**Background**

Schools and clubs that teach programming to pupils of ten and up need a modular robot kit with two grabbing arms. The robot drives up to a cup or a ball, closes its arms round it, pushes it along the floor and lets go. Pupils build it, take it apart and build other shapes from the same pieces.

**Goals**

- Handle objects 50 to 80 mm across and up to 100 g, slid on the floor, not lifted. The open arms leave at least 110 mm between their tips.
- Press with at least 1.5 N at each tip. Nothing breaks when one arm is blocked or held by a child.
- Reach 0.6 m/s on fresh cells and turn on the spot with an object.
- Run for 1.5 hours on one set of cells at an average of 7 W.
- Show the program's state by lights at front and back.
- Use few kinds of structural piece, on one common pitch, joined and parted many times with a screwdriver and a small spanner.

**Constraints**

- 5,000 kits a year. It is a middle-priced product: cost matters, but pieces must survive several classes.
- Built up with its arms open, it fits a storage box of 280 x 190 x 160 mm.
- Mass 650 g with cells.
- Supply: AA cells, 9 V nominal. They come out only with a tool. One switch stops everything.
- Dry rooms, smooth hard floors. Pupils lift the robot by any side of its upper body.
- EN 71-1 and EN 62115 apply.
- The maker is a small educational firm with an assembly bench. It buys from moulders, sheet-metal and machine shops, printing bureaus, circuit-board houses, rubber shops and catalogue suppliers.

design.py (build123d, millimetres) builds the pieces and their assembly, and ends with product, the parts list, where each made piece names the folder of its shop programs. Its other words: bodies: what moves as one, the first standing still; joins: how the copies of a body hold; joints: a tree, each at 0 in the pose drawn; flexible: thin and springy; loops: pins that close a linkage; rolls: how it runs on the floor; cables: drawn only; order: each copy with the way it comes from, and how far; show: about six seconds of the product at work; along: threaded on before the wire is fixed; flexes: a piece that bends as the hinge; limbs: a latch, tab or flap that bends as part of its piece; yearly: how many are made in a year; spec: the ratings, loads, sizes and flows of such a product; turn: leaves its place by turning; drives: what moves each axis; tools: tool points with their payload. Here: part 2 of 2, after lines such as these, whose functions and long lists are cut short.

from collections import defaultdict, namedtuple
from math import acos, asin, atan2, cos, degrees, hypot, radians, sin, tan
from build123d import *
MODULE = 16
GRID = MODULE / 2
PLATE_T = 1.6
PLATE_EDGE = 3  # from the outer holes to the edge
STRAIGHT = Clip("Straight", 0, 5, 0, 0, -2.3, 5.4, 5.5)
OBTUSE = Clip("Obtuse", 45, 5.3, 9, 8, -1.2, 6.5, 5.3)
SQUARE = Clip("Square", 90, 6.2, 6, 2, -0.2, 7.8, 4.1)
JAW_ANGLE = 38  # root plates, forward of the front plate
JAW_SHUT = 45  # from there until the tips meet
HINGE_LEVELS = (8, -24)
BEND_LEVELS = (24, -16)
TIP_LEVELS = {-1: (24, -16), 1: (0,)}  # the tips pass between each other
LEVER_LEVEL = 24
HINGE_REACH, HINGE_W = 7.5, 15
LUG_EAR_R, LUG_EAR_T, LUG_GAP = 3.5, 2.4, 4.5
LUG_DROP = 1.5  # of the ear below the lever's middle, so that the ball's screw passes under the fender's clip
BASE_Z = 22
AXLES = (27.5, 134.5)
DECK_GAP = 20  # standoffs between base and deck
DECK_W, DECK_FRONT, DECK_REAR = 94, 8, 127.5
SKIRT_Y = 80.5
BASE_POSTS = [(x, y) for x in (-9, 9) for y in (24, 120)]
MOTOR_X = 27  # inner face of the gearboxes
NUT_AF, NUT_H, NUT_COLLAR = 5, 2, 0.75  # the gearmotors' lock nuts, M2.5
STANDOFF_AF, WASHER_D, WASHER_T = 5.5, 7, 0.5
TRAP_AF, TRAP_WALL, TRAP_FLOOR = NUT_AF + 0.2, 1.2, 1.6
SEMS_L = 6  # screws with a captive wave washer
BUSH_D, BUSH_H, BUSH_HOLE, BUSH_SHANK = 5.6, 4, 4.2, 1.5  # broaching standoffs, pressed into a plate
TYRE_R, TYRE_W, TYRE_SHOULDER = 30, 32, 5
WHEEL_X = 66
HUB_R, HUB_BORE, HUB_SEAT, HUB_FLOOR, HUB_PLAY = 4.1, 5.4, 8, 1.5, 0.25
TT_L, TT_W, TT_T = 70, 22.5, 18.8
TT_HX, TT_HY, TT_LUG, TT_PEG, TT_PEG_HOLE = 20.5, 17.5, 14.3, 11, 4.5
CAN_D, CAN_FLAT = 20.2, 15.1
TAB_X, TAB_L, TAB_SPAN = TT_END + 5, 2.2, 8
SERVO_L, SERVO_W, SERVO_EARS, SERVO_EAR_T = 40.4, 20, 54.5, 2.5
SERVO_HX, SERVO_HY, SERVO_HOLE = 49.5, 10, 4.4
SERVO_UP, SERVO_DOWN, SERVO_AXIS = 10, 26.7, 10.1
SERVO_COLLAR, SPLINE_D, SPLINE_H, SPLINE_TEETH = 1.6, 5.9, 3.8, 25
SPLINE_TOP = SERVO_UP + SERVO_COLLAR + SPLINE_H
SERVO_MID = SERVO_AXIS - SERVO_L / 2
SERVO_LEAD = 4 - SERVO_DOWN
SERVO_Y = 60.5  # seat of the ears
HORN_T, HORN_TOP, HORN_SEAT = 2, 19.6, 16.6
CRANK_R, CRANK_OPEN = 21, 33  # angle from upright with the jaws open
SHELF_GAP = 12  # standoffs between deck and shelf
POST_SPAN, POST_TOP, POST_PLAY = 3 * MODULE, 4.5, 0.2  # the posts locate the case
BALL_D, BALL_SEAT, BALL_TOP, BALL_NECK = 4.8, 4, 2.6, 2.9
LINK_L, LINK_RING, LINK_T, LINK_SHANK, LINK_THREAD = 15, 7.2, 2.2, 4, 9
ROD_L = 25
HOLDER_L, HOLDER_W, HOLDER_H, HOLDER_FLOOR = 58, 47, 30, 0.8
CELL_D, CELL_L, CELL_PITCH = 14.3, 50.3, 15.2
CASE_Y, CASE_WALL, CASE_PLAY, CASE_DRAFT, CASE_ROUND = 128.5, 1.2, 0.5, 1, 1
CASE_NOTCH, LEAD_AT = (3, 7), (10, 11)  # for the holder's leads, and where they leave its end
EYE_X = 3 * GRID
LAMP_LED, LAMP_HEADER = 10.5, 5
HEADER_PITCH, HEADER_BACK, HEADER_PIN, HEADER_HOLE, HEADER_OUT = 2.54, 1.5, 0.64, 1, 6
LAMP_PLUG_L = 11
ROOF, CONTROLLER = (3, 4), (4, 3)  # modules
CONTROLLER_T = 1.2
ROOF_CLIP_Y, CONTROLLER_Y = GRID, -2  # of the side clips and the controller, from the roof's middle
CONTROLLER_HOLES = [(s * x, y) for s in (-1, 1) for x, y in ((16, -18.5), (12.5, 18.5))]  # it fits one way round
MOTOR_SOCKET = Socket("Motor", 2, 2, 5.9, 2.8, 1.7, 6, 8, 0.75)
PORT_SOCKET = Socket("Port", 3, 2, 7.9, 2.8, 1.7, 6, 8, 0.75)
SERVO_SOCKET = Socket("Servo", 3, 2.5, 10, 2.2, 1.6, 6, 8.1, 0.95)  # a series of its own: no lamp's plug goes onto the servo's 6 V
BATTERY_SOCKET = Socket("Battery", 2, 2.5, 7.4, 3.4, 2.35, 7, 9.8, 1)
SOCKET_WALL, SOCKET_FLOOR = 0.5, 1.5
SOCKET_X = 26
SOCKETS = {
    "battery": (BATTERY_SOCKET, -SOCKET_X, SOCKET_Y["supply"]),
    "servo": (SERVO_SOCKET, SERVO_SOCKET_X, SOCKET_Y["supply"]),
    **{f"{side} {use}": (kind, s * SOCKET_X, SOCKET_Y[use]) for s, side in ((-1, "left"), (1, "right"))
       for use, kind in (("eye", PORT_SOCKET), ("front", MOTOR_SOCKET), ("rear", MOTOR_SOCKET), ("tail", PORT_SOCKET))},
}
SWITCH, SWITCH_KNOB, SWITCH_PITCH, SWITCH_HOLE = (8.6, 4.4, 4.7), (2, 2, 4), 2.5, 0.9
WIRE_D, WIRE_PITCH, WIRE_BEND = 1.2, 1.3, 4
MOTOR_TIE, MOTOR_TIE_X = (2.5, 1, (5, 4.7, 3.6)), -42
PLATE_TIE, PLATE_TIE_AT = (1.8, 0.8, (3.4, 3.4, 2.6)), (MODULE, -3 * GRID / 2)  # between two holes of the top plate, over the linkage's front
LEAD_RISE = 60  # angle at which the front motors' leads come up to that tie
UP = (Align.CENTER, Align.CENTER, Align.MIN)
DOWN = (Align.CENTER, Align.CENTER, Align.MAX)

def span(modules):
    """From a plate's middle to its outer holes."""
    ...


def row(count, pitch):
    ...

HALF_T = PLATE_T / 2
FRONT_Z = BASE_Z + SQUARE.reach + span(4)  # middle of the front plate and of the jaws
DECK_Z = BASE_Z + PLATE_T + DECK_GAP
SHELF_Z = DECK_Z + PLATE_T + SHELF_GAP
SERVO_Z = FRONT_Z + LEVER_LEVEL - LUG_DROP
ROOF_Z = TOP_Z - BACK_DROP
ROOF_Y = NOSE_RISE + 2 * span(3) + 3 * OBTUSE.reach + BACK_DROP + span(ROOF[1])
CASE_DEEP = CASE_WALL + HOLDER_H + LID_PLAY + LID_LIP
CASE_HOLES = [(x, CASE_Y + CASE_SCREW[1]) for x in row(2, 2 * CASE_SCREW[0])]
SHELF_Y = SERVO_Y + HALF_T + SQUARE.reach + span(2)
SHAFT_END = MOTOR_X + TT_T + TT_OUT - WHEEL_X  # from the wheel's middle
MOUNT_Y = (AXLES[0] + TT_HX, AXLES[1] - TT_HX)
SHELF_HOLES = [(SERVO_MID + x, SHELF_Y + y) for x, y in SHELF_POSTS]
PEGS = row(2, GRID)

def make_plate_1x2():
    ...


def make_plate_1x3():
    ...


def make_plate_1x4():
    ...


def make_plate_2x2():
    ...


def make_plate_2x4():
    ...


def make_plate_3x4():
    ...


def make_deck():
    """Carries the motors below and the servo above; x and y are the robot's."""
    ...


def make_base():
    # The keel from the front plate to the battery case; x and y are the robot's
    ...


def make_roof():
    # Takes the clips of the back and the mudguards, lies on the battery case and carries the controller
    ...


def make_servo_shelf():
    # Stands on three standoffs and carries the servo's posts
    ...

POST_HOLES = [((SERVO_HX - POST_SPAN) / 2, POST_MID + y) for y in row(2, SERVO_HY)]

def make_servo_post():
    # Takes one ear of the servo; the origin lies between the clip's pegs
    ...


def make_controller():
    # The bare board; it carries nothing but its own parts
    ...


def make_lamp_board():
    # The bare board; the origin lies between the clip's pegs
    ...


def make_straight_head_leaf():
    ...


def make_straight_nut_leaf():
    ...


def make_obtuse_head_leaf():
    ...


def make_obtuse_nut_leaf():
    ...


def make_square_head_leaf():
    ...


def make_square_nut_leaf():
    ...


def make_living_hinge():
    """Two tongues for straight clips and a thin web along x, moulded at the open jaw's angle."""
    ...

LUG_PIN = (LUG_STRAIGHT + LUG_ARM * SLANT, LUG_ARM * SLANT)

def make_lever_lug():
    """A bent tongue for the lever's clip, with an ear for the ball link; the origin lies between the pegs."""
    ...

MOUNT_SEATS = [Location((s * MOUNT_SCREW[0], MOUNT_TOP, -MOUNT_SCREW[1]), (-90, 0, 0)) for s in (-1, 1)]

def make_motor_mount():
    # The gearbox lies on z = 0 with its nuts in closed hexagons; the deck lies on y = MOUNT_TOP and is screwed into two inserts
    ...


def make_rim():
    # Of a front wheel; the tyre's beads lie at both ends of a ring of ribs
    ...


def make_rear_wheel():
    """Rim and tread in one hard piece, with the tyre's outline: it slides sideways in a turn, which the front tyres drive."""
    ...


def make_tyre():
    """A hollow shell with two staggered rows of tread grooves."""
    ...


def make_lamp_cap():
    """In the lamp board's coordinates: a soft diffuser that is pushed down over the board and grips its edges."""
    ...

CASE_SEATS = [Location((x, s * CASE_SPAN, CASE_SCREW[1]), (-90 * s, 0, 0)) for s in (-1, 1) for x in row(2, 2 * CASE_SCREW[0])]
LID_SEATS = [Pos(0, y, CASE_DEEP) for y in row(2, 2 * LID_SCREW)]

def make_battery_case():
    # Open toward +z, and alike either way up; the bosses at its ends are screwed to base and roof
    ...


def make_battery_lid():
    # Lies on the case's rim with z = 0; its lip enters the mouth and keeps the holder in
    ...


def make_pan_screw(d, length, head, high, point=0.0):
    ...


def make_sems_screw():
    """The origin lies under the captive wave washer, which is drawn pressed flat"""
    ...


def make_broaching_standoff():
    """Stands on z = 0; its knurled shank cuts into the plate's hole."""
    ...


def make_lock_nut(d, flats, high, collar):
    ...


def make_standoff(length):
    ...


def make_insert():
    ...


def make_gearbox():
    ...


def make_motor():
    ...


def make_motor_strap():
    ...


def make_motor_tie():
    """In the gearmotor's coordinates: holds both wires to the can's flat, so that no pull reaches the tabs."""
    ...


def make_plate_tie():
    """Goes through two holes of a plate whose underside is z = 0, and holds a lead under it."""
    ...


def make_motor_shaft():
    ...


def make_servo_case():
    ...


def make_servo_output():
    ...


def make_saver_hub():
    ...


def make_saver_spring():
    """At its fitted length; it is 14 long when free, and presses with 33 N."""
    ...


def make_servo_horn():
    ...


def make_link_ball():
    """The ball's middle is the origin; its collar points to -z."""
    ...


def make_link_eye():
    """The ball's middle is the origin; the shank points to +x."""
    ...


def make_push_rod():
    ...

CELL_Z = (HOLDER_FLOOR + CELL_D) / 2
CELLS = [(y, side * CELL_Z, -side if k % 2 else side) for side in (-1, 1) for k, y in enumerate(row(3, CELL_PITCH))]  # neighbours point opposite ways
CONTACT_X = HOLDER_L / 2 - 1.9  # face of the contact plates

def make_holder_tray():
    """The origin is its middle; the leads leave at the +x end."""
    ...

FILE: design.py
def make_holder_contacts():
    fitted = 2 * CONTACT_X - 0.6 - CELL_L + 0.3  # the springs are drawn 0.3 into the cells
    with BuildPart() as contacts:
        with Locations(*[(s * (CONTACT_X + 0.2), y, z) for y, z, _ in CELLS for s in (-1, 1)]):
            Box(0.4, 0.8 * CELL_D, 0.7 * CELL_D)
        for y, z, way in CELLS:
            with Locations(Location((way * CONTACT_X, y, z), (0, -90 * way, 0))):
                Cylinder(2.3, 0.6, align=UP)
            with Locations(Location((-way * CONTACT_X, y, z), (0, 90 * way, 0))):
                Cone(4.3, 2.5, fitted, align=UP)  # conical spring
                Cone(3.6, 1.8, fitted, align=UP, mode=Mode.SUBTRACT)
    return contacts.part


def make_cell():
    with BuildPart() as cell:
        Cylinder(CELL_D / 2, CELL_L - 1.2, align=UP)
        chamfer(cell.edges().filter_by(GeomType.CIRCLE), 0.4)
        Cylinder(2.55, CELL_L, align=UP)
    return cell.part


HEADER_BAR = LAMP_HEADER + HEADER_BACK + HEADER_PITCH  # where the plug stops


def make_lamp_header():
    """Angled 1x3 header on the back of the lamp board, in the board's coordinates."""
    with BuildPart() as header:
        with Locations((0, HEADER_BAR - HEADER_PITCH / 2, 0)):
            Box(3 * HEADER_PITCH, HEADER_PITCH, HEADER_PITCH, align=DOWN)
        with Locations(*[(x, LAMP_HEADER, -HEADER_PITCH / 2) for x in row(3, HEADER_PITCH)]):
            Cylinder(HEADER_HOLE / 2 - 0.05, HEADER_PITCH / 2 + 3, align=UP)
            with Locations((0, -HEADER_HOLE / 2, 0)):
                Box(HEADER_PIN, HEADER_BAR - LAMP_HEADER + HEADER_OUT, HEADER_PIN, align=(Align.CENTER, Align.MIN, Align.CENTER))
    return header.part


def make_lamp_plug():
    """In the lamp board's coordinates."""
    along = (Align.CENTER, Align.MIN, Align.CENTER)
    with BuildPart() as plug:
        with Locations((0, HEADER_BAR, -HEADER_PITCH / 2)):
            Box(3 * HEADER_PITCH, LAMP_PLUG_L, HEADER_PITCH - 0.1, align=along)
            with GridLocations(HEADER_PITCH, 1, 3, 1):
                Box(HEADER_PIN - 0.06, HEADER_OUT, HEADER_PIN - 0.06, align=along, mode=Mode.SUBTRACT)  # the contacts grip
                with Locations((0, LAMP_PLUG_L - 2, 0)):
                    Box(1.7, 2, 1.7, align=along, mode=Mode.SUBTRACT)  # the wires enter
    return plug.part


def make_socket(kind):
    """Stands on z = 0 with the middle of its pins at the origin; the slot in its back wall is the key."""
    deep, mid = kind.front + kind.back, (kind.back - kind.front) / 2
    with BuildPart() as socket:
        with Locations((0, mid, 0)):
            Box(kind.long, deep, kind.high, align=UP)
        with Locations((0, mid, SOCKET_FLOOR)):
            Box(kind.long - 2 * SOCKET_WALL, deep - 2 * SOCKET_WALL, kind.high, align=UP, mode=Mode.SUBTRACT)
        with Locations((0, kind.back, SOCKET_FLOOR)):
            Box(kind.long - 4.5, 3 * SOCKET_WALL, kind.high, align=UP, mode=Mode.SUBTRACT)
        with GridLocations(kind.pitch, 1, kind.ways, 1):
            Box(0.5, 0.5, kind.high - 1, align=UP)
            Cylinder(kind.hole / 2 - 0.05, 3.2, align=DOWN)
    return socket.part


def make_plug(kind):
    """In its socket's coordinates."""
    deep, mid = kind.front + kind.back, (kind.back - kind.front) / 2
    with BuildPart() as plug:
        with Locations((0, mid, SOCKET_FLOOR)):
            Box(kind.long - 2 * SOCKET_WALL, deep - 2 * SOCKET_WALL, kind.mated - SOCKET_FLOOR, align=UP)
        with Locations((0, kind.back - SOCKET_WALL, SOCKET_FLOOR)):
            Box(kind.long - 4.7, 2 * SOCKET_WALL, kind.mated - SOCKET_FLOOR, align=UP)  # key
        with Locations((0, mid, kind.mated)):
            Box(kind.long, deep, 1, align=DOWN)  # grip
        with GridLocations(kind.pitch, 1, kind.ways, 1):
            Box(0.44, 0.44, kind.high - 0.5, align=UP, mode=Mode.SUBTRACT)  # the contacts grip
    return plug.part


def make_slide_switch():
    """Stands on z = 0 with its middle pin at the origin; the knob slides along x."""
    with BuildPart() as switch:
        Box(*SWITCH, align=UP)
        with Locations((SWITCH_KNOB[0] / 2, 0, SWITCH[2])):
            Box(*SWITCH_KNOB, align=UP)
        with GridLocations(SWITCH_PITCH, 1, 3, 1):
            Cylinder(SWITCH_HOLE / 2 - 0.05, 3.2, align=DOWN)
    return switch.part


# ---------------------------------------------------------------- where each copy stands, and the step that brings it

PLACES, BODIES, JOINS, ORDER = defaultdict(list), defaultdict(list), [], []
LAMPS, SOCKET_PLACES = {}, {}
SIDES = {-1: "left", 1: "right"}
FLIP = Rot(0, 180, 0)


def frame(origin, x, z):
    return Location(Plane(origin, x_dir=x, z_dir=z))


def point(place, x=0.0, y=0.0, z=0.0):
    return [round(v, 4) for v in (place * Pos(x, y, z)).position]


def way_of(place, x=0.0, y=0.0, z=1.0):
    return [round(v, 6) for v in (place * Pos(x, y, z)).position - place.position]


def copy(piece, place, body="frame"):
    PLACES[piece].append(place)
    BODIES[body].append(name := f"{piece}-{len(PLACES[piece])}")
    return name


def put(steps, names, way=None, travel=20):
    names = [names] if isinstance(names, str) else list(names)
    steps.append({"put": names, "from": way, "travel": travel} if way else {"put": names})


def group(name, steps):
    ORDER.append({"group": name, "steps": steps})
    return "@" + name


def fasten(steps, piece, places, body="frame", travel=12):
    """Screws, nuts, standoffs or inserts that all come in along their own z."""
    names = [copy(piece, place, body) for place in places]
    put(steps, names, way_of(places[0]), travel)
    return names


def fasten_sprung(steps, places, body="frame", travel=12):
    """Short screws into metal threads, each locked by its captive wave washer."""
    fasten(steps, "Sems screw M3x6", places, body, travel)


def press_in(steps, piece, place, into, body="frame"):
    """A knurled standoff is pressed in; a knurled insert is melted in"""
    JOINS.append([*fasten(steps, piece, [place], body, 8), into, "press"])


def tie_on(steps, piece, place, onto):
    steps.append({"put": [tie := copy(piece, place)], "in_place": "tied"})
    JOINS.append([tie, onto, "tie"])


class Plate:
    """A flat piece by its middle plane, with the distances from its middle to the outer holes along x and y."""

    def __init__(self, name, middle, half_x, half_y):
        self.name, self.middle, self.half = name, middle, (half_y, half_x)
        self.group = name  # what is put in its place: itself, or all that was built onto it aside
        self.clip = None  # the first clip that holds it

    def edge(self, angle, shift=0.0):
        """Between two pegs' holes, with y pointing out of the plate; angle 0 is its +y edge and -90 its +x edge."""
        return self.middle * Rot(0, 0, angle) * Pos(shift, self.half[angle // 90 % 2], 0)


def flat(piece, middle, body="frame"):
    return copy(piece, middle * Pos(0, 0, -HALF_T), body)


def kit_plate(entry, across, along, shift=0.0, body="frame", piece=None):
    middle = entry * Pos(shift, span(along), 0)
    name = flat(piece or f"Plate {min(across, along)}x{max(across, along)}", middle * Rot(0, 0, 90 * (across > along)), body)
    return Plate(name, middle, span(across), span(along))


class Joint:
    """A clip on a plate's edge. It bends toward the plate's +z (way 1) or -z (way -1); `entry` is where the next plate's holes lie."""

    def __init__(self, edge, kind, way, body="frame"):
        corner = edge * Pos(0, kind.reach, 0)
        self.place = corner * Rot(way * kind.bend / 2, 0, 0) * Rot(0, 90 - 90 * way, 0)
        self.entry = corner * Rot(way * kind.bend, 0, 0) * Pos(0, kind.reach, 0)
        self.onto = way_of(self.entry, z=-way)
        self.leaf = copy(f"{kind.name} nut leaf", self.place, body)
        self.cover = copy(f"{kind.name} head leaf", self.place, body)
        self.screw = copy("Screw M3x8", self.place * Pos(0, 0, kind.seat) * FLIP, body)
        own = [{"put": [self.leaf]}]
        press_in(own, "Insert", self.place * Pos(0, 0, kind.dome), self.leaf, body)
        self.nut = group(self.leaf.replace("-", " "), own)

    def lay(self, steps):
        put(steps, self.nut, way_of(self.place), 10)
        return self

    def shut(self, steps):
        put(steps, self.cover, way_of(self.place, z=-1), 10)
        put(steps, self.screw, way_of(self.place, z=-1), 12)


def attach(steps, host, angle, shifts, kind, way, make, body="frame"):
    """Lays clips on an edge of the host, sets the piece that make(entry) places onto their pegs, and screws them shut."""
    clips = [Joint(host.edge(angle, shift), kind, way, body).lay(steps) for shift in shifts]
    new = make(clips[0].entry * Pos(-shifts[0], 0, 0)) if make else None
    if new:
        put(steps, new.group, clips[0].onto, 10)
    for clip in clips:
        clip.shut(steps)
    if new:
        new.clip = clips[0]
    return new


def plate_of(across, along, shift=0.0, body="frame", piece=None):
    return lambda entry: kit_plate(entry, across, along, shift, body, piece)


def build_chassis():
    """Deck, skirts, standoffs, gearmotors, base and battery case."""
    deck = Plate(flat("Deck", Pos(0, 0, DECK_Z)), Pos(0, SKIRT_Y, DECK_Z), DECK_W / 2 - PLATE_EDGE, 0)
    steps, drives = [{"put": [deck.name]}], {}
    for s in SIDES:
        attach(steps, deck, -90 * s, [0], SQUARE, -1, plate_of(2, 1))
    top, under = DECK_Z + HALF_T, DECK_Z - HALF_T
    fasten(steps, "Standoff 12", [Pos(x, y, top) for x, y in SHELF_HOLES])
    fasten_sprung(steps, [Pos(x, y, under) * FLIP for x, y in SHELF_HOLES])
    fasten(steps, "Standoff 20", [Pos(x, y, under) * FLIP for x, y in BASE_POSTS])
    fasten_sprung(steps, [Pos(x, y, top) for x, y in BASE_POSTS])
    for s, side in SIDES.items():
        for end, y, mount_y, toward in zip(("front", "rear"), AXLES, MOUNT_Y, (-1, 1)):
            wheel = f"{side} {end}"
            unit = frame((s * MOTOR_X, y, TYRE_R), (0, toward, 0), (s, 0, 0))
            seat = frame((s * MOTOR_X, mount_y, TYRE_R), (0, s, 0), (s, 0, 0))
            parts = [copy(piece, unit) for piece in ("Gearbox", "Motor", "Motor strap")] + [copy("Motor shaft", unit, wheel)]
            own = [{"put": [mount := copy("Motor mount", seat)]}]
            for boss in MOUNT_SEATS:
                press_in(own, "Insert", seat * boss, mount)
            fasten(own, "Lock nut M2.5", [seat * Pos(0, v, -TRAP_FLOOR) * FLIP for v in row(2, TT_HY)])
            put(own, parts, [s, 0, 0])
            tie_on(own, "Motor tie", unit, parts[1])
            fasten(own, "Screw M2.5x25", [seat * Pos(0, v, TT_T) for v in row(2, TT_HY)], travel=30)
            put(steps, group(f"{wheel} drive", own), [0, 0, -1], 40)
            fasten_sprung(steps, [seat * boss * Pos(0, 0, PLATE_T) for boss in MOUNT_SEATS])
            drives[wheel] = (unit, parts)
    base = Plate(flat("Base", Pos(0, 0, BASE_Z)), Pos(0, SQUARE.reach, BASE_Z), 0, 0)
    put(steps, base.name, [0, 0, -1])
    fasten_sprung(steps, [Pos(x, y, BASE_Z - HALF_T) * FLIP for x, y in BASE_POSTS])
    own = [{"put": [case := copy("Battery case", CASE)]}]
    for boss in CASE_SEATS + LID_SEATS:
        press_in(own, "Insert", CASE * boss, case)
    put(steps, group("battery case", own), [0, 1, 0], 40)
    fasten_sprung(steps, [Pos(x, y, BASE_Z - HALF_T) * FLIP for x, y in CASE_HOLES])
    return steps, base, drives


def build_servo(steps):
    """The shelf with its two posts, and the servo on its side between them."""
    middle = Pos(SERVO_MID, SHELF_Y, SHELF_Z)
    shelf = Plate(flat("Servo shelf", middle), middle, span(4), span(2))
    own = [{"put": [shelf.name]}]

    def post_on(s):
        def make(entry):
            place = entry * Pos(s * POST_SPAN / 2, 0, 0) * Rot(0, 90 - 90 * s, 0)
            post = Plate(flat("Servo post", place), entry, 0, 0)
            aside = [{"put": [post.name]}]
            for x, y in POST_HOLES:
                press_in(aside, "Broaching standoff", frame(Vector(point(place, x, y)) + (0, HALF_T, 0), (1, 0, 0), (0, 1, 0)), post.name)
            post.group = group(post.name.replace("-", " "), aside)
            return post
        return make

    for s in SIDES:
        attach(own, shelf, 180, [s * POST_SPAN / 2], SQUARE, 1, post_on(s))
    put(steps, group("servo bracket", own), [0, 0, 1])
    fasten_sprung(steps, [Pos(x, y, SHELF_Z + HALF_T) for x, y in SHELF_HOLES])
    parts = [copy("Servo case", SERVO), copy("Servo output", CRANK, "crank")]
    put(steps, parts, [0, 0, 1], 40)
    fasten_sprung(steps, [SERVO * Pos(SERVO_MID + x, y, SERVO_EAR_T) for x in row(2, SERVO_HX) for y in row(2, SERVO_HY)])
    return parts


def build_jaw(front, s):
    """One jaw with its lever, built aside; returns its group, the lug's place for the ball, and its tip."""
    body, root = f"{SIDES[s]} jaw", front.edge(-90 * s)
    pivot = root * Pos(0, 2 * STRAIGHT.reach + HINGE_REACH, 0)
    wide = kit_plate(pivot * Rot(JAW_ANGLE, 0, 0) * Pos(0, HINGE_REACH + 2 * STRAIGHT.reach, 0), 4, 2, body=body, piece="Jaw plate")
    steps, levels = [{"put": [wide.name]}], [-s * z for z in BEND_LEVELS]
    middle = attach(steps, wide, 0, levels, OBTUSE, 1, plate_of(4, 1, body=body, piece="Jaw strip"), body)
    tip = attach(steps, middle, 0, levels, STRAIGHT, 1, plate_of(4, 1, body=body, piece="Jaw strip"), body)
    attach(steps, tip, 0, [-s * z for z in TIP_LEVELS[s]], OBTUSE, 1, None, body)
    attach(steps, tip, -90 * s, [0], OBTUSE, 1, None, body)
    lever = attach(steps, wide, 180, [s * LEVER_LEVEL], OBTUSE, -1, plate_of(1, 2, s * LEVER_LEVEL, body), body)

    def lug_at(entry):
        place = entry * Rot(0, 90 - 90 * s, 0)
        return Plate(copy("Lever lug", place, body), place, 0, 0)

    def hinge_at(z):
        place = pivot * Pos(-s * z, 0, 0) * Rot(JAW_ANGLE / 2, 0, 0)
        return lambda entry: Plate(copy("Living hinge", place), place, 0, 0)

    lug = attach(steps, lever, 0, [0], STRAIGHT if s > 0 else OBTUSE, 1, lug_at, body)
    hinges = [attach(steps, wide, 180, [s * z], STRAIGHT, 1, hinge_at(z), body) for z in HINGE_LEVELS]
    return {"group": group(body, steps), "pivot": point(pivot), "hinges": hinges, "ear": point(lug.middle, -LUG_DROP, *LUG_PIN), "tip": tip}


def build_rod(steps, s, ear):
    """The push rod from the horn to a lug: the right one runs above the servo's shaft, the left one below."""
    body, jaw = f"{SIDES[s]} rod", f"{SIDES[s]} jaw"
    pin = CRANK * Pos(0, s * CRANK_R, HORN_TOP + BALL_SEAT)
    stud = frame(ear, (1, 0, 0), (0, 0, s)) * Pos(0, 0, LUG_EAR_T / 2 + BALL_SEAT)
    along = (stud.position - pin.position).normalized()
    ends = []
    for ball, toward, carrier in ((pin, along, "crank"), (stud, -along, jaw)):
        axis = Vector(way_of(ball))
        ends.append([copy("Link eye", frame(ball.position, toward, axis - toward * axis.dot(toward)), body), copy("Link ball", ball, carrier)])
    own = [{"put": [copy("Push rod", Location(Plane((pin.position + stud.position + along * ROD_L) / 2, z_dir=along)), body)]}]
    for end, ball, toward in zip(ends, (pin, stud), (along, -along)):
        put(own, copy("Lock nut M2", Location(Plane(ball.position + toward * LINK_L, z_dir=toward)), body), list(-toward))  # keeps the length as set
        put(own, end, list(-toward))
    put(steps, group(body, own), [0, -1, 0])
    fasten(steps, "Screw M2x12", [pin * Pos(0, 0, BALL_TOP)], "crank", 15)
    fasten(steps, "Lock nut M2", [pin * Pos(0, 0, -BALL_SEAT - HORN_T) * FLIP], "crank", 4)
    return pin, stud


def lamp_of(cap, name, shift=0.0):
    """A lamp board with its header and cap, built aside."""
    def make(entry):
        place = entry * Pos(shift, 0, 0) * FLIP * Pos(0, 0, -HALF_T)
        board, header, shade = copy("Lamp board", place), copy("Lamp header", place), copy(cap, place)
        JOINS.extend([[header, board, "solder"], [shade, board, "snap"]])
        own = [{"put": [board]}]
        put(own, header, way_of(place, z=-1), 8)
        put(own, shade, way_of(place, 0, 1, 0))
        lamp = Plate(board, place, 0, 0)
        lamp.group, LAMPS[name] = group(name, own), (place, header)
        return lamp
    return make


def flank_of(s):
    """The strip below the top plate's side, with its fender and its corner clip, built aside."""
    def make(entry):
        flank = kit_plate(entry, 3, 1, s * GRID)
        own = [{"put": [flank.name]}]
        attach(own, flank, 0, [-s * GRID], SQUARE, 1, plate_of(2, 2))
        attach(own, flank, -90 * s, [0], OBTUSE, -1, None)
        flank.group = group(f"{SIDES[s]} fender", own)
        return flank
    return make


def build_top(nose_clips):
    """The upper body from the nose strips to the tail lamps, built aside."""
    noses = [kit_plate(clip.entry, 1, 2) for clip in nose_clips]
    upper = [Joint(nose.edge(0), OBTUSE, -1) for nose in noses]
    top = kit_plate(upper[0].entry, 4, 3, GRID)
    steps = [{"put": [top.name]}]
    for clip, nose in zip(upper, noses):
        clip.lay(steps)
        put(steps, nose.name, way_of(nose.middle), 10)
        clip.shut(steps)
    for s, side in SIDES.items():
        attach(steps, top, 180, [-s * EYE_X], SQUARE, 1, lamp_of("Eye cap", f"{side} eye", -s * EYE_X))
        attach(steps, top, -90 * s, [s * GRID], SQUARE, -1, flank_of(s))
    # The step down to the roof and the slopes that carry the mudguards
    back = attach(steps, top, 0, row(2, 2 * MODULE), OBTUSE, -1, plate_of(3, 1))

    def roof_at(entry):
        middle = entry * Pos(0, span(ROOF[1]), 0)
        roof = Plate(flat("Roof", middle), middle, *map(span, ROOF))
        own = [{"put": [roof.name]}]
        for x, y in CONTROLLER_HOLES:
            press_in(own, "Broaching standoff", middle * Pos(x, CONTROLLER_Y + y, HALF_T), roof.name)
        roof.group = group("roof", own)
        return roof

    roof = attach(steps, back, 0, row(2, 2 * MODULE), OBTUSE, 1, roof_at)
    for s, side in SIDES.items():
        slope = attach(steps, roof, -90 * s, [-s * ROOF_CLIP_Y], OBTUSE, -1, plate_of(2, 2, -s * (ROOF_CLIP_Y + GRID)))
        guard = attach(steps, slope, 0, [0], OBTUSE, 1, plate_of(2, 2))
        attach(steps, guard, -90 * s, [0], OBTUSE, -1, plate_of(2, 1))
        attach(steps, guard, 90 * s, [0], OBTUSE, 1, plate_of(2, 1))
        attach(steps, slope, 90 * s, [0], SQUARE, 1, lamp_of("Tail lamp cap", f"{side} tail"))
    own = [{"put": [board := copy("Controller", BOARD * Pos(0, 0, -CONTROLLER_T))]}]
    for name, (kind, x, y) in SOCKETS.items():
        SOCKET_PLACES[name] = (BOARD * Pos(x, y, 0), socket := copy(f"{kind.name} socket", BOARD * Pos(x, y, 0)))
        JOINS.append([socket, board, "solder"])
    switch = copy("Slide switch", BOARD)
    JOINS.append([switch, board, "solder"])
    put(own, [switch, *[socket for _, socket in SOCKET_PLACES.values()]], [0, 0, 1], 8)
    put(steps, group("controller", own), [0, 0, 1])
    fasten_sprung(steps, [BOARD * Pos(x, y, 0) for x, y in CONTROLLER_HOLES])
    return group("upper body", steps), top


def build_battery(steps):
    """The cells go into the holder, the holder into the case, and the lid is screwed on."""
    own = [{"put": [tray := copy("Holder tray", HOLDER), copy("Holder contacts", HOLDER)]}]
    for y, z, way in CELLS:
        put(own, cell := copy("Cell", HOLDER * Pos(way * (CONTACT_X - 0.6 - CELL_L), y, z) * Rot(0, 90 * way, 0)), way_of(HOLDER, z=z / CELL_Z))
        JOINS.append([cell, tray, "snap"])
    put(steps, group("battery", own), [0, 1, 0], 40)
    put(steps, copy("Battery lid", CASE * Pos(0, 0, CASE_DEEP)), [0, 1, 0], 10)
    fasten_sprung(steps, [CASE * boss * Pos(0, 0, CASE_WALL) for boss in LID_SEATS])


CASE = frame((0, CASE_Y, (BASE_Z + ROOF_Z) / 2), (-1, 0, 0), (0, 1, 0))
HOLDER = CASE * Pos(0, 0, CASE_WALL + HOLDER_H / 2) * Rot(0, 0, 90)
BOARD = Pos(0, ROOF_Y + CONTROLLER_Y, ROOF_Z + HALF_T + BUSH_H + CONTROLLER_T)  # the controller's top
SERVO = frame((0, SERVO_Y, SERVO_Z), (1, 0, 0), (0, -1, 0))
CRANK = SERVO * Rot(0, 0, CRANK_OPEN)
STEPS, BASE, DRIVES = build_chassis()
SERVO_PARTS = build_servo(STEPS)

FRONT_MIDDLE = frame((0, 0, FRONT_Z), (1, 0, 0), (0, -1, 0))
FRONT = Plate(flat("Front plate", FRONT_MIDDLE), FRONT_MIDDLE, span(2), span(4))
JAWS = {s: build_jaw(FRONT, s) for s in SIDES}
FRONT_STEPS = [{"put": [FRONT.name]}]
for s, jaw in JAWS.items():
    roots = [Joint(FRONT.edge(-90 * s, -s * z), STRAIGHT, 1).lay(FRONT_STEPS) for z in HINGE_LEVELS]
    put(FRONT_STEPS, jaw["group"], [0, 1, 0], 4)
    for clip in roots:
        clip.shut(FRONT_STEPS)
GRIPPER = group("gripper", FRONT_STEPS)

LINKAGE_STEPS = [{"put": [copy(piece, CRANK, "crank") for piece in ("Saver hub", "Servo horn", "Saver spring")]}]  # they turn as one until the saver gives way
RODS = {s: build_rod(LINKAGE_STEPS, s, JAWS[s]["ear"]) for s in SIDES}
put(STEPS, group("linkage", LINKAGE_STEPS), [0, -1, 0], 60)
fasten_sprung(STEPS, [CRANK * Pos(0, 0, HORN_SEAT)], "crank", 20)
CHIN = Joint(BASE.edge(180), SQUARE, 1).lay(STEPS)
put(STEPS, GRIPPER, [0, -1, 0], 80)
CHIN.shut(STEPS)
for s, (pin, stud) in RODS.items():
    low, high = sorted(s * z for z in (-LUG_EAR_T - BALL_SEAT, BALL_TOP))
    fasten(STEPS, "Screw M2x12", [Pos(point(stud)) * Pos(0, 0, high)], f"{SIDES[s]} jaw", 15)
    fasten(STEPS, "Lock nut M2", [Pos(point(stud)) * Pos(0, 0, low) * FLIP], f"{SIDES[s]} jaw", 5)

NOSE_CLIPS = [Joint(FRONT.edge(0, s * GRID), OBTUSE, -1) for s in SIDES]
UPPER_BODY, TOP = build_top(NOSE_CLIPS)
put(STEPS, UPPER_BODY, [0, 0, 1], 80)
fasten_sprung(STEPS, [Pos(x, y, ROOF_Z + HALF_T) for x, y in CASE_HOLES])
for s, clip in zip(SIDES, NOSE_CLIPS):  # both plates stand fast by now; the inner leaf comes in from the side, under the lever
    STEPS.append({"put": [clip.nut], "path": [way_of(clip.place, z=10), [0, 3, -25], [s * 80, 0, 0]]})
    clip.shut(STEPS)
build_battery(STEPS)

WHEELS = {}
for wheel, (unit, parts) in DRIVES.items():
    hub = unit * Pos(0, 0, WHEEL_X - MOTOR_X)
    if "front" in wheel:
        rim, WHEELS[wheel] = copy("Rim", hub, wheel), copy("Tyre", hub, wheel)
        JOINS.append([WHEELS[wheel], rim, "press"])  # stretched on, with its beads beside the land
        whole = group(f"{wheel} wheel", [{"put": [rim]}, {"put": [WHEELS[wheel]], "from": way_of(hub), "travel": 40}])
    else:
        whole = WHEELS[wheel] = copy("Rear wheel", hub, wheel)
    put(STEPS, whole, way_of(hub), 40)
    fasten(STEPS, "Wheel screw", [hub * Pos(0, 0, SHAFT_END + HUB_FLOOR)], wheel, 35)
for place, header in LAMPS.values():
    put(STEPS, plug := copy("Lamp plug", place), way_of(place, 0, 1, 0), 15)
    JOINS.append([plug, header, "press"])  # pushed on by hand and held by its sprung contacts
for name, (place, socket) in SOCKET_PLACES.items():
    kind = SOCKETS[name][0]
    put(STEPS, plug := copy(f"{kind.name} plug", place), way_of(place), 15)
    JOINS.append([plug, socket, "press"])  # pushed in by hand and held by its sprung contacts and a detent
TIE_PLACES = {s: TOP.middle * Pos(s * PLATE_TIE_AT[0], PLATE_TIE_AT[1], -HALF_T) for s in SIDES}
for place in TIE_PLACES.values():  # these keep the front motors' leads above the linkage
    tie_on(STEPS, "Plate tie", place, TOP.name)


def crank_travel():
    """Degrees that the servo turns to shut the jaws: the rod keeps its length."""
    pin, stud = (place.position for place in RODS[1])
    shut = (stud - Vector(JAWS[1]["pivot"])).rotate(Axis.Z, -JAW_SHUT) + Vector(JAWS[1]["pivot"])
    x, z = shut.X, shut.Z - SERVO_Z
    flat_rod = (stud - pin).length ** 2 - (shut.Y - pin.Y) ** 2
    return CRANK_OPEN + degrees(atan2(x, z) - acos((x * x + z * z + CRANK_R ** 2 - flat_rod) / (2 * CRANK_R * hypot(x, z))))


CRANK_TRAVEL = int(crank_travel())


# ---------------------------------------------------------------- leads: a hold is where the wires lie, in their order, and the way they run there

def lead(colours, *course):
    """Wires side by side. The course is holds with a list of points between each two; the wires twist evenly from hold to hold."""
    holds = [([Vector(p) for p in places], Vector(way)) for places, way in course[::2]]
    stations = holds[:1]
    for (first, _), via, (last, onward) in zip(holds, course[1::2], holds[1:]):
        middle = [(first[0] + first[-1]) / 2, *map(Vector, via), (last[0] + last[-1]) / 2]
        ways = [((at - before).normalized() + (after - at).normalized()).normalized() for before, at, after in zip(middle, middle[1:], middle[2:])]
        lies = [first[-1] - first[0]]
        for way in [*ways, onward]:
            lies.append((lies[-1] - way * lies[-1].dot(way)).normalized())
        twist = lies[-1].get_signed_angle(last[-1] - last[0], onward)
        for k, way in enumerate(ways, 1):
            across = lies[k].rotate(Axis((0, 0, 0), way), twist * k / (len(via) + 1))
            stations.append(([middle[k] + across * v for v in row(len(colours), WIRE_PITCH)], way))
        stations.append((last, onward))
    return [{"d": WIRE_D, "finish": f"{colour} plastic", "through": [["frame", point(Pos(at[k])), point(Pos(way))] for at, way in stations]}
            for k, colour in enumerate(colours)]


def into_plug(name):
    kind, place = SOCKETS[name][0], SOCKET_PLACES[name][0]
    return [point(place, x, 0, kind.mated) for x in row(kind.ways, kind.pitch)], way_of(place, z=-1)


def bent_into(name, heading):
    """The wires arrive along y, and bend down into an upright plug."""
    places, way = into_plug(name)
    return ([point(Pos(p), 0, -heading * WIRE_BEND, WIRE_BEND) for p in places], (0, heading, 0)), [], (places, way)


def from_lamp(name):
    place = LAMPS[name][0]
    return [point(place, x, HEADER_BAR + LAMP_PLUG_L - 2, -HEADER_PITCH / 2) for x in row(3, HEADER_PITCH)], way_of(place, 0, 1, 0)


def from_motor(name):
    """From the tabs along the can, under the tie, and away toward the robot's middle."""
    unit, tied, flat_z = DRIVES[name][0], MOTOR_TIE_X + MOTOR_TIE[0] / 2, (TT_T - CAN_FLAT - WIRE_D) / 2
    tabs, tie, away = (([point(unit, x, y, z) for y in row(2, TAB_SPAN)], way_of(unit, *way)) for x, z, way in (
        (TAB_X + TAB_L / 2, flat_z, (1, 0, 0)), (tied, flat_z, (1, 0, 0)), (tied + WIRE_BEND, flat_z - WIRE_BEND, (0, 0, -1))))
    return tabs, [], tie, [], away


def under_top(s):
    """The wires rise ahead of the linkage, and bend back into the tie."""
    rise, edge = radians(LEAD_RISE), -PLATE_TIE[0] / 2
    rising, tied = (([point(TIE_PLACES[s], x, edge - WIRE_BEND * sin(a), WIRE_BEND * (cos(a) - 1) - WIRE_D / 2) for x in row(2, -WIRE_PITCH)], (0, cos(a), sin(a)))
                    for a in (rise, 0))
    return rising, [], tied


def over_edge(name, s):
    """Up past the controller's side edge, and over into the plug."""
    return [point(BOARD, s * (SOCKET_X + out), SOCKETS[name][2], up) for out, up in ((14, 7), (7, 15))]


def sided(s, *points):
    return [(s * x, y, z) for x, y, z in points]


# The leads' ways inside the body
LAMP_WIRES, MOTOR_WIRES = ("black", "white", "black"), ("black", "white")
ROUND_DECK = {-1: sided(-1, (16, 14, 30), (18, 5.6, 39), (24, 7, 52), (25, 13, 66)), 1: sided(1, (16.5, 15, 30), (12, 5.6, 40), (11, 8, 54), (12, 12, 70))}

# Electrics
# Rail VM: six lithium AA cells, 9 V nominal, up to 10.8 V new and 6.6 V spent, through a 2 A resettable fuse and two MOSFETs back to back that guard against reversed cells.
#   The slide switch on the controller is the stop: it opens the MOSFETs, and with them all rails and drives.
#   About 0.8 A when driving and 1.1 to 1.7 A in a turn; with everything stalled it may pass the XH plug's 3 A (wires 24 AWG) until a fuse opens: to be checked.
# Rail +6V: from VM by a buck-boost converter that works from 2.5 to 12 V, 1 A, for the servo.
# Rail +5V: by a low-dropout regulator from VM or +6V, whichever is higher, for the processor, the infrared receiver (behind an RC filter) and the lamps: 60 mA.
# Wheel motors: one H-bridge each (two DRV8848, for up to 18 V; the processor limits their duty, so that the motors get 9 V at most), which a 0.2 ohm sense resistor limits to 1 A. Each has a resettable fuse of its own that holds 0.5 A
#   (rated torque takes 0.43 A) and opens in a stall, and a two-wire lead to a PH plug (2 A).
# Servo, stall 0.8 A, with its own driver and potentiometer: +6V through a fuse like the motors', ground through a 0.2 ohm shunt, and a pulse,
#   a three-wire lead to an EH plug (3 A), which fits no other socket. The processor reads the shunt, and stops closing the jaws when they grip.
# Eyes and tail lamps, 12 mA each: +5V, ground and a signal to the lamp's own transistor, a three-wire lead to a PH plug.
# Each motor's lead is tied to its can, and the front ones to the top plate too. No lead crosses a joint.
# The start button and the receiver sit on the controller. The robot has no brakes, wheel encoders or fans.
CABLES = [
    *lead(("black", "red"), ([point(HOLDER, CONTACT_X + 0.4, -LEAD_AT[0], LEAD_AT[1] + z) for z in row(2, WIRE_PITCH)], way_of(HOLDER, 1, 0, 0)),
          [(-10.5, 156.5, 99), (-16, 155, 108), (-23, 149, 118), (-24, 138, 124.5), (-24.5, 122, 124.5)], *bent_into("battery", -1)),
    *lead(("brown", "red", "orange"), ([point(SERVO, SERVO_AXIS - 1.5, y, SERVO_LEAD) for y in row(3, WIRE_PITCH)], [1, 0, 0]),
          [(22, 86, 80), (35, 96, 84), (41, 104, 99), *over_edge("servo", 1)], into_plug("servo")),
]
for s, side in SIDES.items():
    CABLES += lead(MOTOR_WIRES, *from_motor(f"{side} front"),
                   [*sided(s, (16, 55, 30), (16.5, 35, 30)), *ROUND_DECK[s], *sided(s, (20, 20, 89))], *under_top(s),
                   [*sided(s, (20, 66, 107), (28, 92, 96), (34, 108, 98)), *over_edge(f"{side} front", s)], into_plug(f"{side} front"))
    CABLES += lead(MOTOR_WIRES, *from_motor(f"{side} rear"),
                   [*sided(s, (17.5, 97.5, 42), (25, 106, 72), (35, 116, 95)), *over_edge(f"{side} rear", s)], into_plug(f"{side} rear"))
    CABLES += lead(LAMP_WIRES, from_lamp(f"{side} eye"),
                   [(s * EYE_X - 1, 30.3, 142.8), (s * EYE_X - 4, 35.3, 137.4), (s * EYE_X - 3, 39, 126), *sided(s, (21, 52, 119), (23, 75, 119))],
                   *bent_into(f"{side} eye", 1))
    CABLES += lead(LAMP_WIRES, from_lamp(f"{side} tail"), [*sided(s, (58.5, 149, 110), (54, 142, 113), (44, 139.5, 116)), over_edge(f"{side} tail", s)[1]], into_plug(f"{side} tail"))

if __name__ == "__main__":
    def copies(piece, shape):
        return [place * shape for place in PLACES[piece]]

    plate_2x4, lamp_cap = make_plate_2x4(), make_lamp_cap()
    assembly = Compound(children=[
        *copies("Deck", make_deck()),  # Deck
        *copies("Base", make_base()),  # Base
        *copies("Roof", make_roof()),  # Roof
        *copies("Servo shelf", make_servo_shelf()),  # Servo shelf
        *copies("Servo post", make_servo_post()),  # Servo post
        *copies("Front plate", plate_2x4),  # Front plate
        *copies("Jaw plate", plate_2x4),  # Jaw plate
        *copies("Jaw strip", make_plate_1x4()),  # Jaw strip
        *copies("Plate 1x2", make_plate_1x2()),  # Plate 1x2
        *copies("Plate 1x3", make_plate_1x3()),  # Plate 1x3
        *copies("Plate 2x2", make_plate_2x2()),  # Plate 2x2
        *copies("Plate 3x4", make_plate_3x4()),  # Plate 3x4
        *copies("Straight nut leaf", make_straight_nut_leaf()),  # Straight nut leaf

        *copies("Straight head leaf", make_straight_head_leaf()),  # Straight head leaf
        *copies("Obtuse nut leaf", make_obtuse_nut_leaf()),  # Obtuse nut leaf
        *copies("Obtuse head leaf", make_obtuse_head_leaf()),  # Obtuse head leaf
        *copies("Square nut leaf", make_square_nut_leaf()),  # Square nut leaf
        *copies("Square head leaf", make_square_head_leaf()),  # Square head leaf
        *copies("Living hinge", make_living_hinge()),  # Living hinge
        *copies("Lever lug", make_lever_lug()),  # Lever lug
        *copies("Motor mount", make_motor_mount()),  # Motor mount
        *copies("Rim", make_rim()),  # Rim
        *copies("Tyre", make_tyre()),  # Tyre
        *copies("Rear wheel", make_rear_wheel()),  # Rear wheel
        *copies("Battery case", make_battery_case()),  # Battery case
        *copies("Battery lid", make_battery_lid()),  # Battery lid
        *copies("Eye cap", lamp_cap),  # Eye cap
        *copies("Tail lamp cap", lamp_cap),  # Tail lamp cap
        *copies("Lamp board", make_lamp_board()),  # Lamp board
        *copies("Controller", make_controller()),  # Controller
        *copies("Gearbox", make_gearbox()),  # Gearbox
        *copies("Motor", make_motor()),  # Motor
        *copies("Motor strap", make_motor_strap()),  # Motor strap
        *copies("Motor shaft", make_motor_shaft()),  # Motor shaft
        *copies("Servo case", make_servo_case()),  # Servo case
        *copies("Servo output", make_servo_output()),  # Servo output
        *copies("Servo horn", make_servo_horn()),  # Servo horn
        *copies("Saver hub", make_saver_hub()),  # Saver hub
        *copies("Saver spring", make_saver_spring()),  # Saver spring
        *copies("Link eye", make_link_eye()),  # Link eye
        *copies("Link ball", make_link_ball()),  # Link ball
        *copies("Push rod", make_push_rod()),  # Push rod
        *copies("Holder tray", make_holder_tray()),  # Holder tray
        *copies("Holder contacts", make_holder_contacts()),  # Holder contacts
        *copies("Cell", make_cell()),  # Cell
        *copies("Lamp header", make_lamp_header()),  # Lamp header
        *copies("Lamp plug", make_lamp_plug()),  # Lamp plug
        *copies("Motor socket", make_socket(MOTOR_SOCKET)),  # Motor socket
        *copies("Motor plug", make_plug(MOTOR_SOCKET)),  # Motor plug
        *copies("Port socket", make_socket(PORT_SOCKET)),  # Port socket
        *copies("Port plug", make_plug(PORT_SOCKET)),  # Port plug
        *copies("Servo socket", make_socket(SERVO_SOCKET)),  # Servo socket
        *copies("Servo plug", make_plug(SERVO_SOCKET)),  # Servo plug
        *copies("Battery socket", make_socket(BATTERY_SOCKET)),  # Battery socket
        *copies("Battery plug", make_plug(BATTERY_SOCKET)),  # Battery plug
        *copies("Slide switch", make_slide_switch()),  # Slide switch
        *copies("Insert", make_insert()),  # Insert
        *copies("Screw M3x8", make_pan_screw(3, 8, 5.6, 2.4)),  # Screw M3x8
        *copies("Sems screw M3x6", make_sems_screw()),  # Sems screw M3x6
        *copies("Screw M2.5x25", make_pan_screw(2.5, 25, 5, 2.1)),  # Screw M2.5x25
        *copies("Screw M2x12", make_pan_screw(2, 12, 4, 1.6)),  # Screw M2x12
        *copies("Wheel screw", make_pan_screw(2.2, 6.5, 4.2, 1.8, 1.8)),  # Wheel screw
        *copies("Lock nut M2.5", make_lock_nut(2.5, NUT_AF, NUT_H, NUT_COLLAR)),  # Lock nut M2.5
        *copies("Lock nut M2", make_lock_nut(2, 4, 1.6, 0.6)),  # Lock nut M2
        *copies("Motor tie", make_motor_tie()),  # Motor tie
        *copies("Plate tie", make_plate_tie()),  # Plate tie
        *copies("Broaching standoff", make_broaching_standoff()),  # Broaching standoff
        *copies("Standoff 20", make_standoff(DECK_GAP)),  # Standoff 20
        *copies("Standoff 12", make_standoff(SHELF_GAP)),  # Standoff 12
    ])

BLACK_MASK = "#24272a plastic"  # epoxy solder mask
GEARMOTOR = "TT gear motor 1:48, 3-9 V, 300 rpm at 9 V, stall 0.12 N m at 1.5 A, with suppression capacitor, shaft on one side"
SERVO_UNIT = "hobby servo standard 40 g, plastic gears, potentiometer, 6 V, stall 0.4 N m at 0.8 A"
BALL_LINK = "ball link rod end M2, 4.8 ball with collar, 15 long"
SERVO_SAVER = "servo saver, double arm, 25 teeth, V cam and coil spring, gives way at 0.16 N m"
BATTERY_HOLDER = "battery holder 6 x AA, 58 x 47 x 30, leads, 9 V 3 Ah"


def made(folder, material, finish):
    return {"folder": folder, "material": material, "finish": finish}


def bought(name, material, finish, grams, **more):
    return {"bought": name, "material": material, "finish": finish, "grams": grams, **more}


def tapped(d, pitch, start, end):
    return {"male": False, "d": d, "pitch": pitch, "from": start, "to": end}


def standoff(length, grams):
    return bought(f"hexagon standoff M3 x {length}, female-female, 5.5 across flats, aluminium", "aluminium", "aluminium", grams,
                  threads=[tapped(3, 0.5, [0, 0, z], [0, 0, length / 2]) for z in (0, length)])


product = {
    "name": "Kit robot with grabbing jaws",
    "yearly": 5000,
    "pieces": {
        **{name: made(name.lower().replace(" ", "_"), "FR4", BLACK_MASK) for name in (
            "Deck", "Base", "Roof", "Servo shelf", "Servo post", "Plate 1x2", "Plate 1x3", "Plate 2x2", "Plate 3x4", "Lamp board", "Controller")},
        "Front plate": made("plate_2x4", "FR4", BLACK_MASK),
        "Jaw plate": made("plate_2x4", "FR4", BLACK_MASK),
        "Jaw strip": made("plate_1x4", "FR4", BLACK_MASK),
        **{f"{kind.name} {leaf} leaf": made(f"{kind.name.lower()}_{leaf}_leaf", "PC", f"{colour} plastic")
           for kind, colour in ((STRAIGHT, "#454b50"), (OBTUSE, "#d6d5d9"), (SQUARE, "#c8962f")) for leaf in ("nut", "head")},
        "Living hinge": {**made("living_hinge", "PP", "black plastic"), "flexible": True},  # only its web bends
        "Lever lug": made("lever_lug", "acetal (POM)", "black plastic"),
        "Motor mount": made("motor_mount", "ABS", "black plastic"),
        "Battery case": made("battery_case", "ABS", "black plastic"),
        "Battery lid": made("battery_lid", "ABS", "black plastic"),
        "Rear wheel": made("rear_wheel", "PP", "black plastic"),
        "Rim": made("rim", "PP", "black plastic"),
        "Tyre": made("tyre", "rubber NR", "black rubber"),
        "Eye cap": made("lamp_cap", "silicone", "#7dffb8 translucent plastic"),
        "Tail lamp cap": made("lamp_cap", "silicone", "#b9b0dc translucent plastic"),
        "Gearbox": bought(GEARMOTOR, "abs", "black plastic", 11),
        "Motor": bought(GEARMOTOR, "zinc steel", "zinc steel", 17),
        "Motor strap": bought(GEARMOTOR, "pc", "clear", 0.4, flexible=True),
        "Motor shaft": bought(GEARMOTOR, "nylon", "white plastic", 0.8),
        "Servo case": bought(SERVO_UNIT, "pa6, glass-filled", "black plastic", 38.8),
        "Servo output": bought(SERVO_UNIT, "brass", "brass", 1.2, threads=[tapped(3, 0.5, [0, 0, SPLINE_TOP], [0, 0, SPLINE_TOP - SPLINE_H - 1.7])]),
        "Servo horn": bought(SERVO_SAVER, "pom", "black plastic", 1.2),
        "Saver hub": bought(SERVO_SAVER, "pom", "black plastic", 1.1),
        "Saver spring": bought(SERVO_SAVER, "spring steel", "blackened steel", 1),
        "Link eye": bought(BALL_LINK, "pom", "black plastic", 0.3, threads=[tapped(2, 0.4, [LINK_L, 0, 0], [LINK_L - LINK_THREAD, 0, 0])]),
        "Link ball": bought(BALL_LINK, "brass", "nickel", 0.5),
        "Push rod": {"bought": f"ROD M2x{ROD_L}"},
        "Holder tray": bought(BATTERY_HOLDER, "black plastic", "black plastic", 11),
        "Holder contacts": bought(BATTERY_HOLDER, "spring steel, nickel plated", "nickel", 3, flexible=True),
        "Cell": {"bought": "CELL AA", "grams": 15},  # lithium, 1.5 V and 3 Ah; alkaline cells don't last 1.5 hours
        "Lamp header": bought("right-angle header, 3 pins at 2.54 mm, 3 A", "pbt, brass pins", "black plastic", 0.2),
        "Lamp plug": bought("crimp plug 1x3, 2.54 mm pitch, 3 A", "pbt", "black plastic", 0.3),
        "Motor socket": bought("JST PH socket B2B-PH-K, 2 A", "pa66", "white plastic", 0.1),
        "Motor plug": bought("JST PH plug PHR-2, 2 A", "pa66", "white plastic", 0.1),
        "Port socket": bought("JST PH socket B3B-PH-K, 2 A", "pa66", "white plastic", 0.15),
        "Port plug": bought("JST PH plug PHR-3, 2 A", "pa66", "white plastic", 0.15),
        "Servo socket": bought("JST EH socket B3B-EH-A, 3 A", "pa66", "white plastic", 0.2),
        "Servo plug": bought("JST EH plug EHR-3, 3 A", "pa66", "white plastic", 0.2),
        "Battery socket": bought("JST XH socket B2B-XH-A, 3 A", "pa66", "black plastic", 0.25),
        "Battery plug": bought("JST XH plug XHP-2, 3 A", "pa66", "black plastic", 0.25),
        "Slide switch": bought("slide switch, upright, 8.6 x 4.4 x 4.7, 3 pins at 2.5 mm, 0.3 A", "pa66", "black plastic", 0.6),
        "Insert": {"bought": "INSERT M3x4", "material": "brass", "finish": "nickel"},
        **{f"Screw {name}": {"bought": f"ISO7045 {name}", "material": "steel", "finish": "nickel"} for name in ("M3x8", "M2.5x25", "M2x12")},
        "Sems screw M3x6": bought("pan head screw M3 x 6, cross recess, with captive wave washer (SEMS)", "steel", "nickel", 0.7,
                                  threads=[{"male": True, "d": 3, "pitch": 0.5, "from": [0, 0, 0], "to": [0, 0, WASHER_T - SEMS_L]}]),
        "Broaching standoff": bought("broaching standoff M3 x 4 for circuit boards, knurled shank, hole 4.2", "steel", "tin", 0.6,
                                     threads=[tapped(3, 0.5, [0, 0, BUSH_H], [0, 0, -BUSH_SHANK])]),
        "Wheel screw": {"bought": "TAPPING 2.2x6.5"},
        "Lock nut M2.5": {"bought": "ISO10511 M2.5"},
        "Lock nut M2": {"bought": "ISO10511 M2"},
        "Motor tie": bought("cable tie 2.5 x 100, nylon, 80 N", "pa66", "black plastic", 0.25, flexible=True),
        "Plate tie": bought("cable tie 1.8 x 71, nylon, 36 N", "pa66", "black plastic", 0.1, flexible=True),
        "Standoff 20": standoff(DECK_GAP, 1.1),
        "Standoff 12": standoff(SHELF_GAP, 0.7),
    },
    "bodies": dict(BODIES),
    "joins": JOINS,
    "joints": [  # servo and jaws have no stops: the controller limits their travel
        {"name": "servo", "type": "hinge", "on": "frame", "moves": "crank", "at": point(SERVO, z=SERVO_UP), "axis": [0, 1, 0], "range": [0, CRANK_TRAVEL]},
        *[{"name": f"{side} jaw", "type": "hinge", "on": "frame", "moves": f"{side} jaw", "at": JAWS[s]["pivot"], "axis": [0, 0, -s],
           "range": [0, JAW_SHUT], "flexes": JAWS[s]["hinges"][0].name} for s, side in SIDES.items()],
        *[{"name": f"{SIDES[s]} rod", "type": "ball", "on": "crank", "moves": f"{SIDES[s]} rod", "at": point(pin), "axis": [0, 1, 0],
           "range": {"tilt": [-20, 20], "lean": [-20, 20], "turn": [-CRANK_TRAVEL - 20, 20]}}  # the eye turns all round on its ball
          for s, (pin, stud) in RODS.items()],
        *[{"name": f"{wheel} wheel", "type": "hinge", "on": "frame", "moves": wheel, "at": point(unit, z=TT_T / 2), "axis": [1, 0, 0]}
          for wheel, (unit, parts) in DRIVES.items()],
    ],
    "loops": [
        *[{"type": "ball", "between": [f"{SIDES[s]} rod", f"{SIDES[s]} jaw"], "at": point(stud), "axis": [0, 0, 1]} for s, (pin, stud) in RODS.items()],
        *[{"between": [f"{side} lower hinge", f"{side} jaw"], "at": point(pegs, PEGS[0]), "axis": way_of(pegs)}  # no pin: the jaw's clip clamps the tongue
          for s, side in SIDES.items() for pegs in [JAWS[s]["hinges"][1].clip.entry]],
    ],
    "limbs": [{"name": f"{side} lower hinge", "of": JAWS[s]["hinges"][1].name, "box": [[-HINGE_W, 0, -HINGE_W], [HINGE_W, HINGE_W, HINGE_W]],
               "at": JAWS[s]["pivot"], "axis": [0, 0, -s], "range": [0, JAW_SHUT]} for s, side in SIDES.items()],
    "cables": CABLES,
    # The saver gives way at 0.16 N m: 1.7 to 2.8 N at each jaw tip, and 12 N in a rod when one jaw alone is blocked or struck.
    # The wheels give 0.9 m/s, and 0.08 N m each at the bridges' limit. Turning on the spot with the payload takes 0.024 N m at a front wheel
    # and 0.007 at a hard rear one (friction 0.9 and 0.3), and goes at 170 degrees a second on cells of 1.2 V.
    "drives": [
        {"joint": "servo", "by": SERVO_PARTS, "rated": 0.13, "peak": 0.4, "speed": 315},
        *[{"joint": f"{wheel} wheel", "by": [parts[0], parts[-1]], "rated": 0.025, "peak": 0.08, "speed": 1800} for wheel, (unit, parts) in DRIVES.items()],
    ],
    "tools": [{"on": JAWS[1]["tip"].name, "at": point(JAWS[1]["tip"].middle, z=HALF_T), "payload_kg": 0.1}],  # slid on the floor between both jaws, not lifted
    "rolls": {"along": [0, -1, 0], "wheels": [[f"{wheel} wheel", tyre] for wheel, tyre in WHEELS.items()]},
    "order": [*ORDER, *STEPS],
    "show": [
        {"light": True, "seconds": 0.5},
        {"move": {"roll": 150}, "seconds": 1.3},
        {"move": {"servo": CRANK_TRAVEL}, "seconds": 1},
        {"move": {"roll": 300}, "seconds": 1.3},
        {"move": {"servo": 0}, "seconds": 0.8},
        {"move": {"roll": 0}, "seconds": 1.6},
    ],
    "spec": {
        "grams": 650,
        "volts": 9, "watts": 7, "run_hours": 1.5,
        "loads": [{"joint": "servo", "newton_metres": 0.4}, *[{"joint": f"{wheel} wheel", "newton_metres": 0.08} for wheel in DRIVES],  # stalled
                  *[{"on": jaw["tip"].name, "newtons": 8.5, "way": way_of(jaw["tip"].middle, z=-1), "at": point(jaw["tip"].middle, z=HALF_T)} for jaw in JAWS.values()]],
        "work": [{"drive": "servo", "by": "motor", "out": "right jaw", "travel": JAW_SHUT - 1, "newtons": 220, "rated": 160}],
    },
}
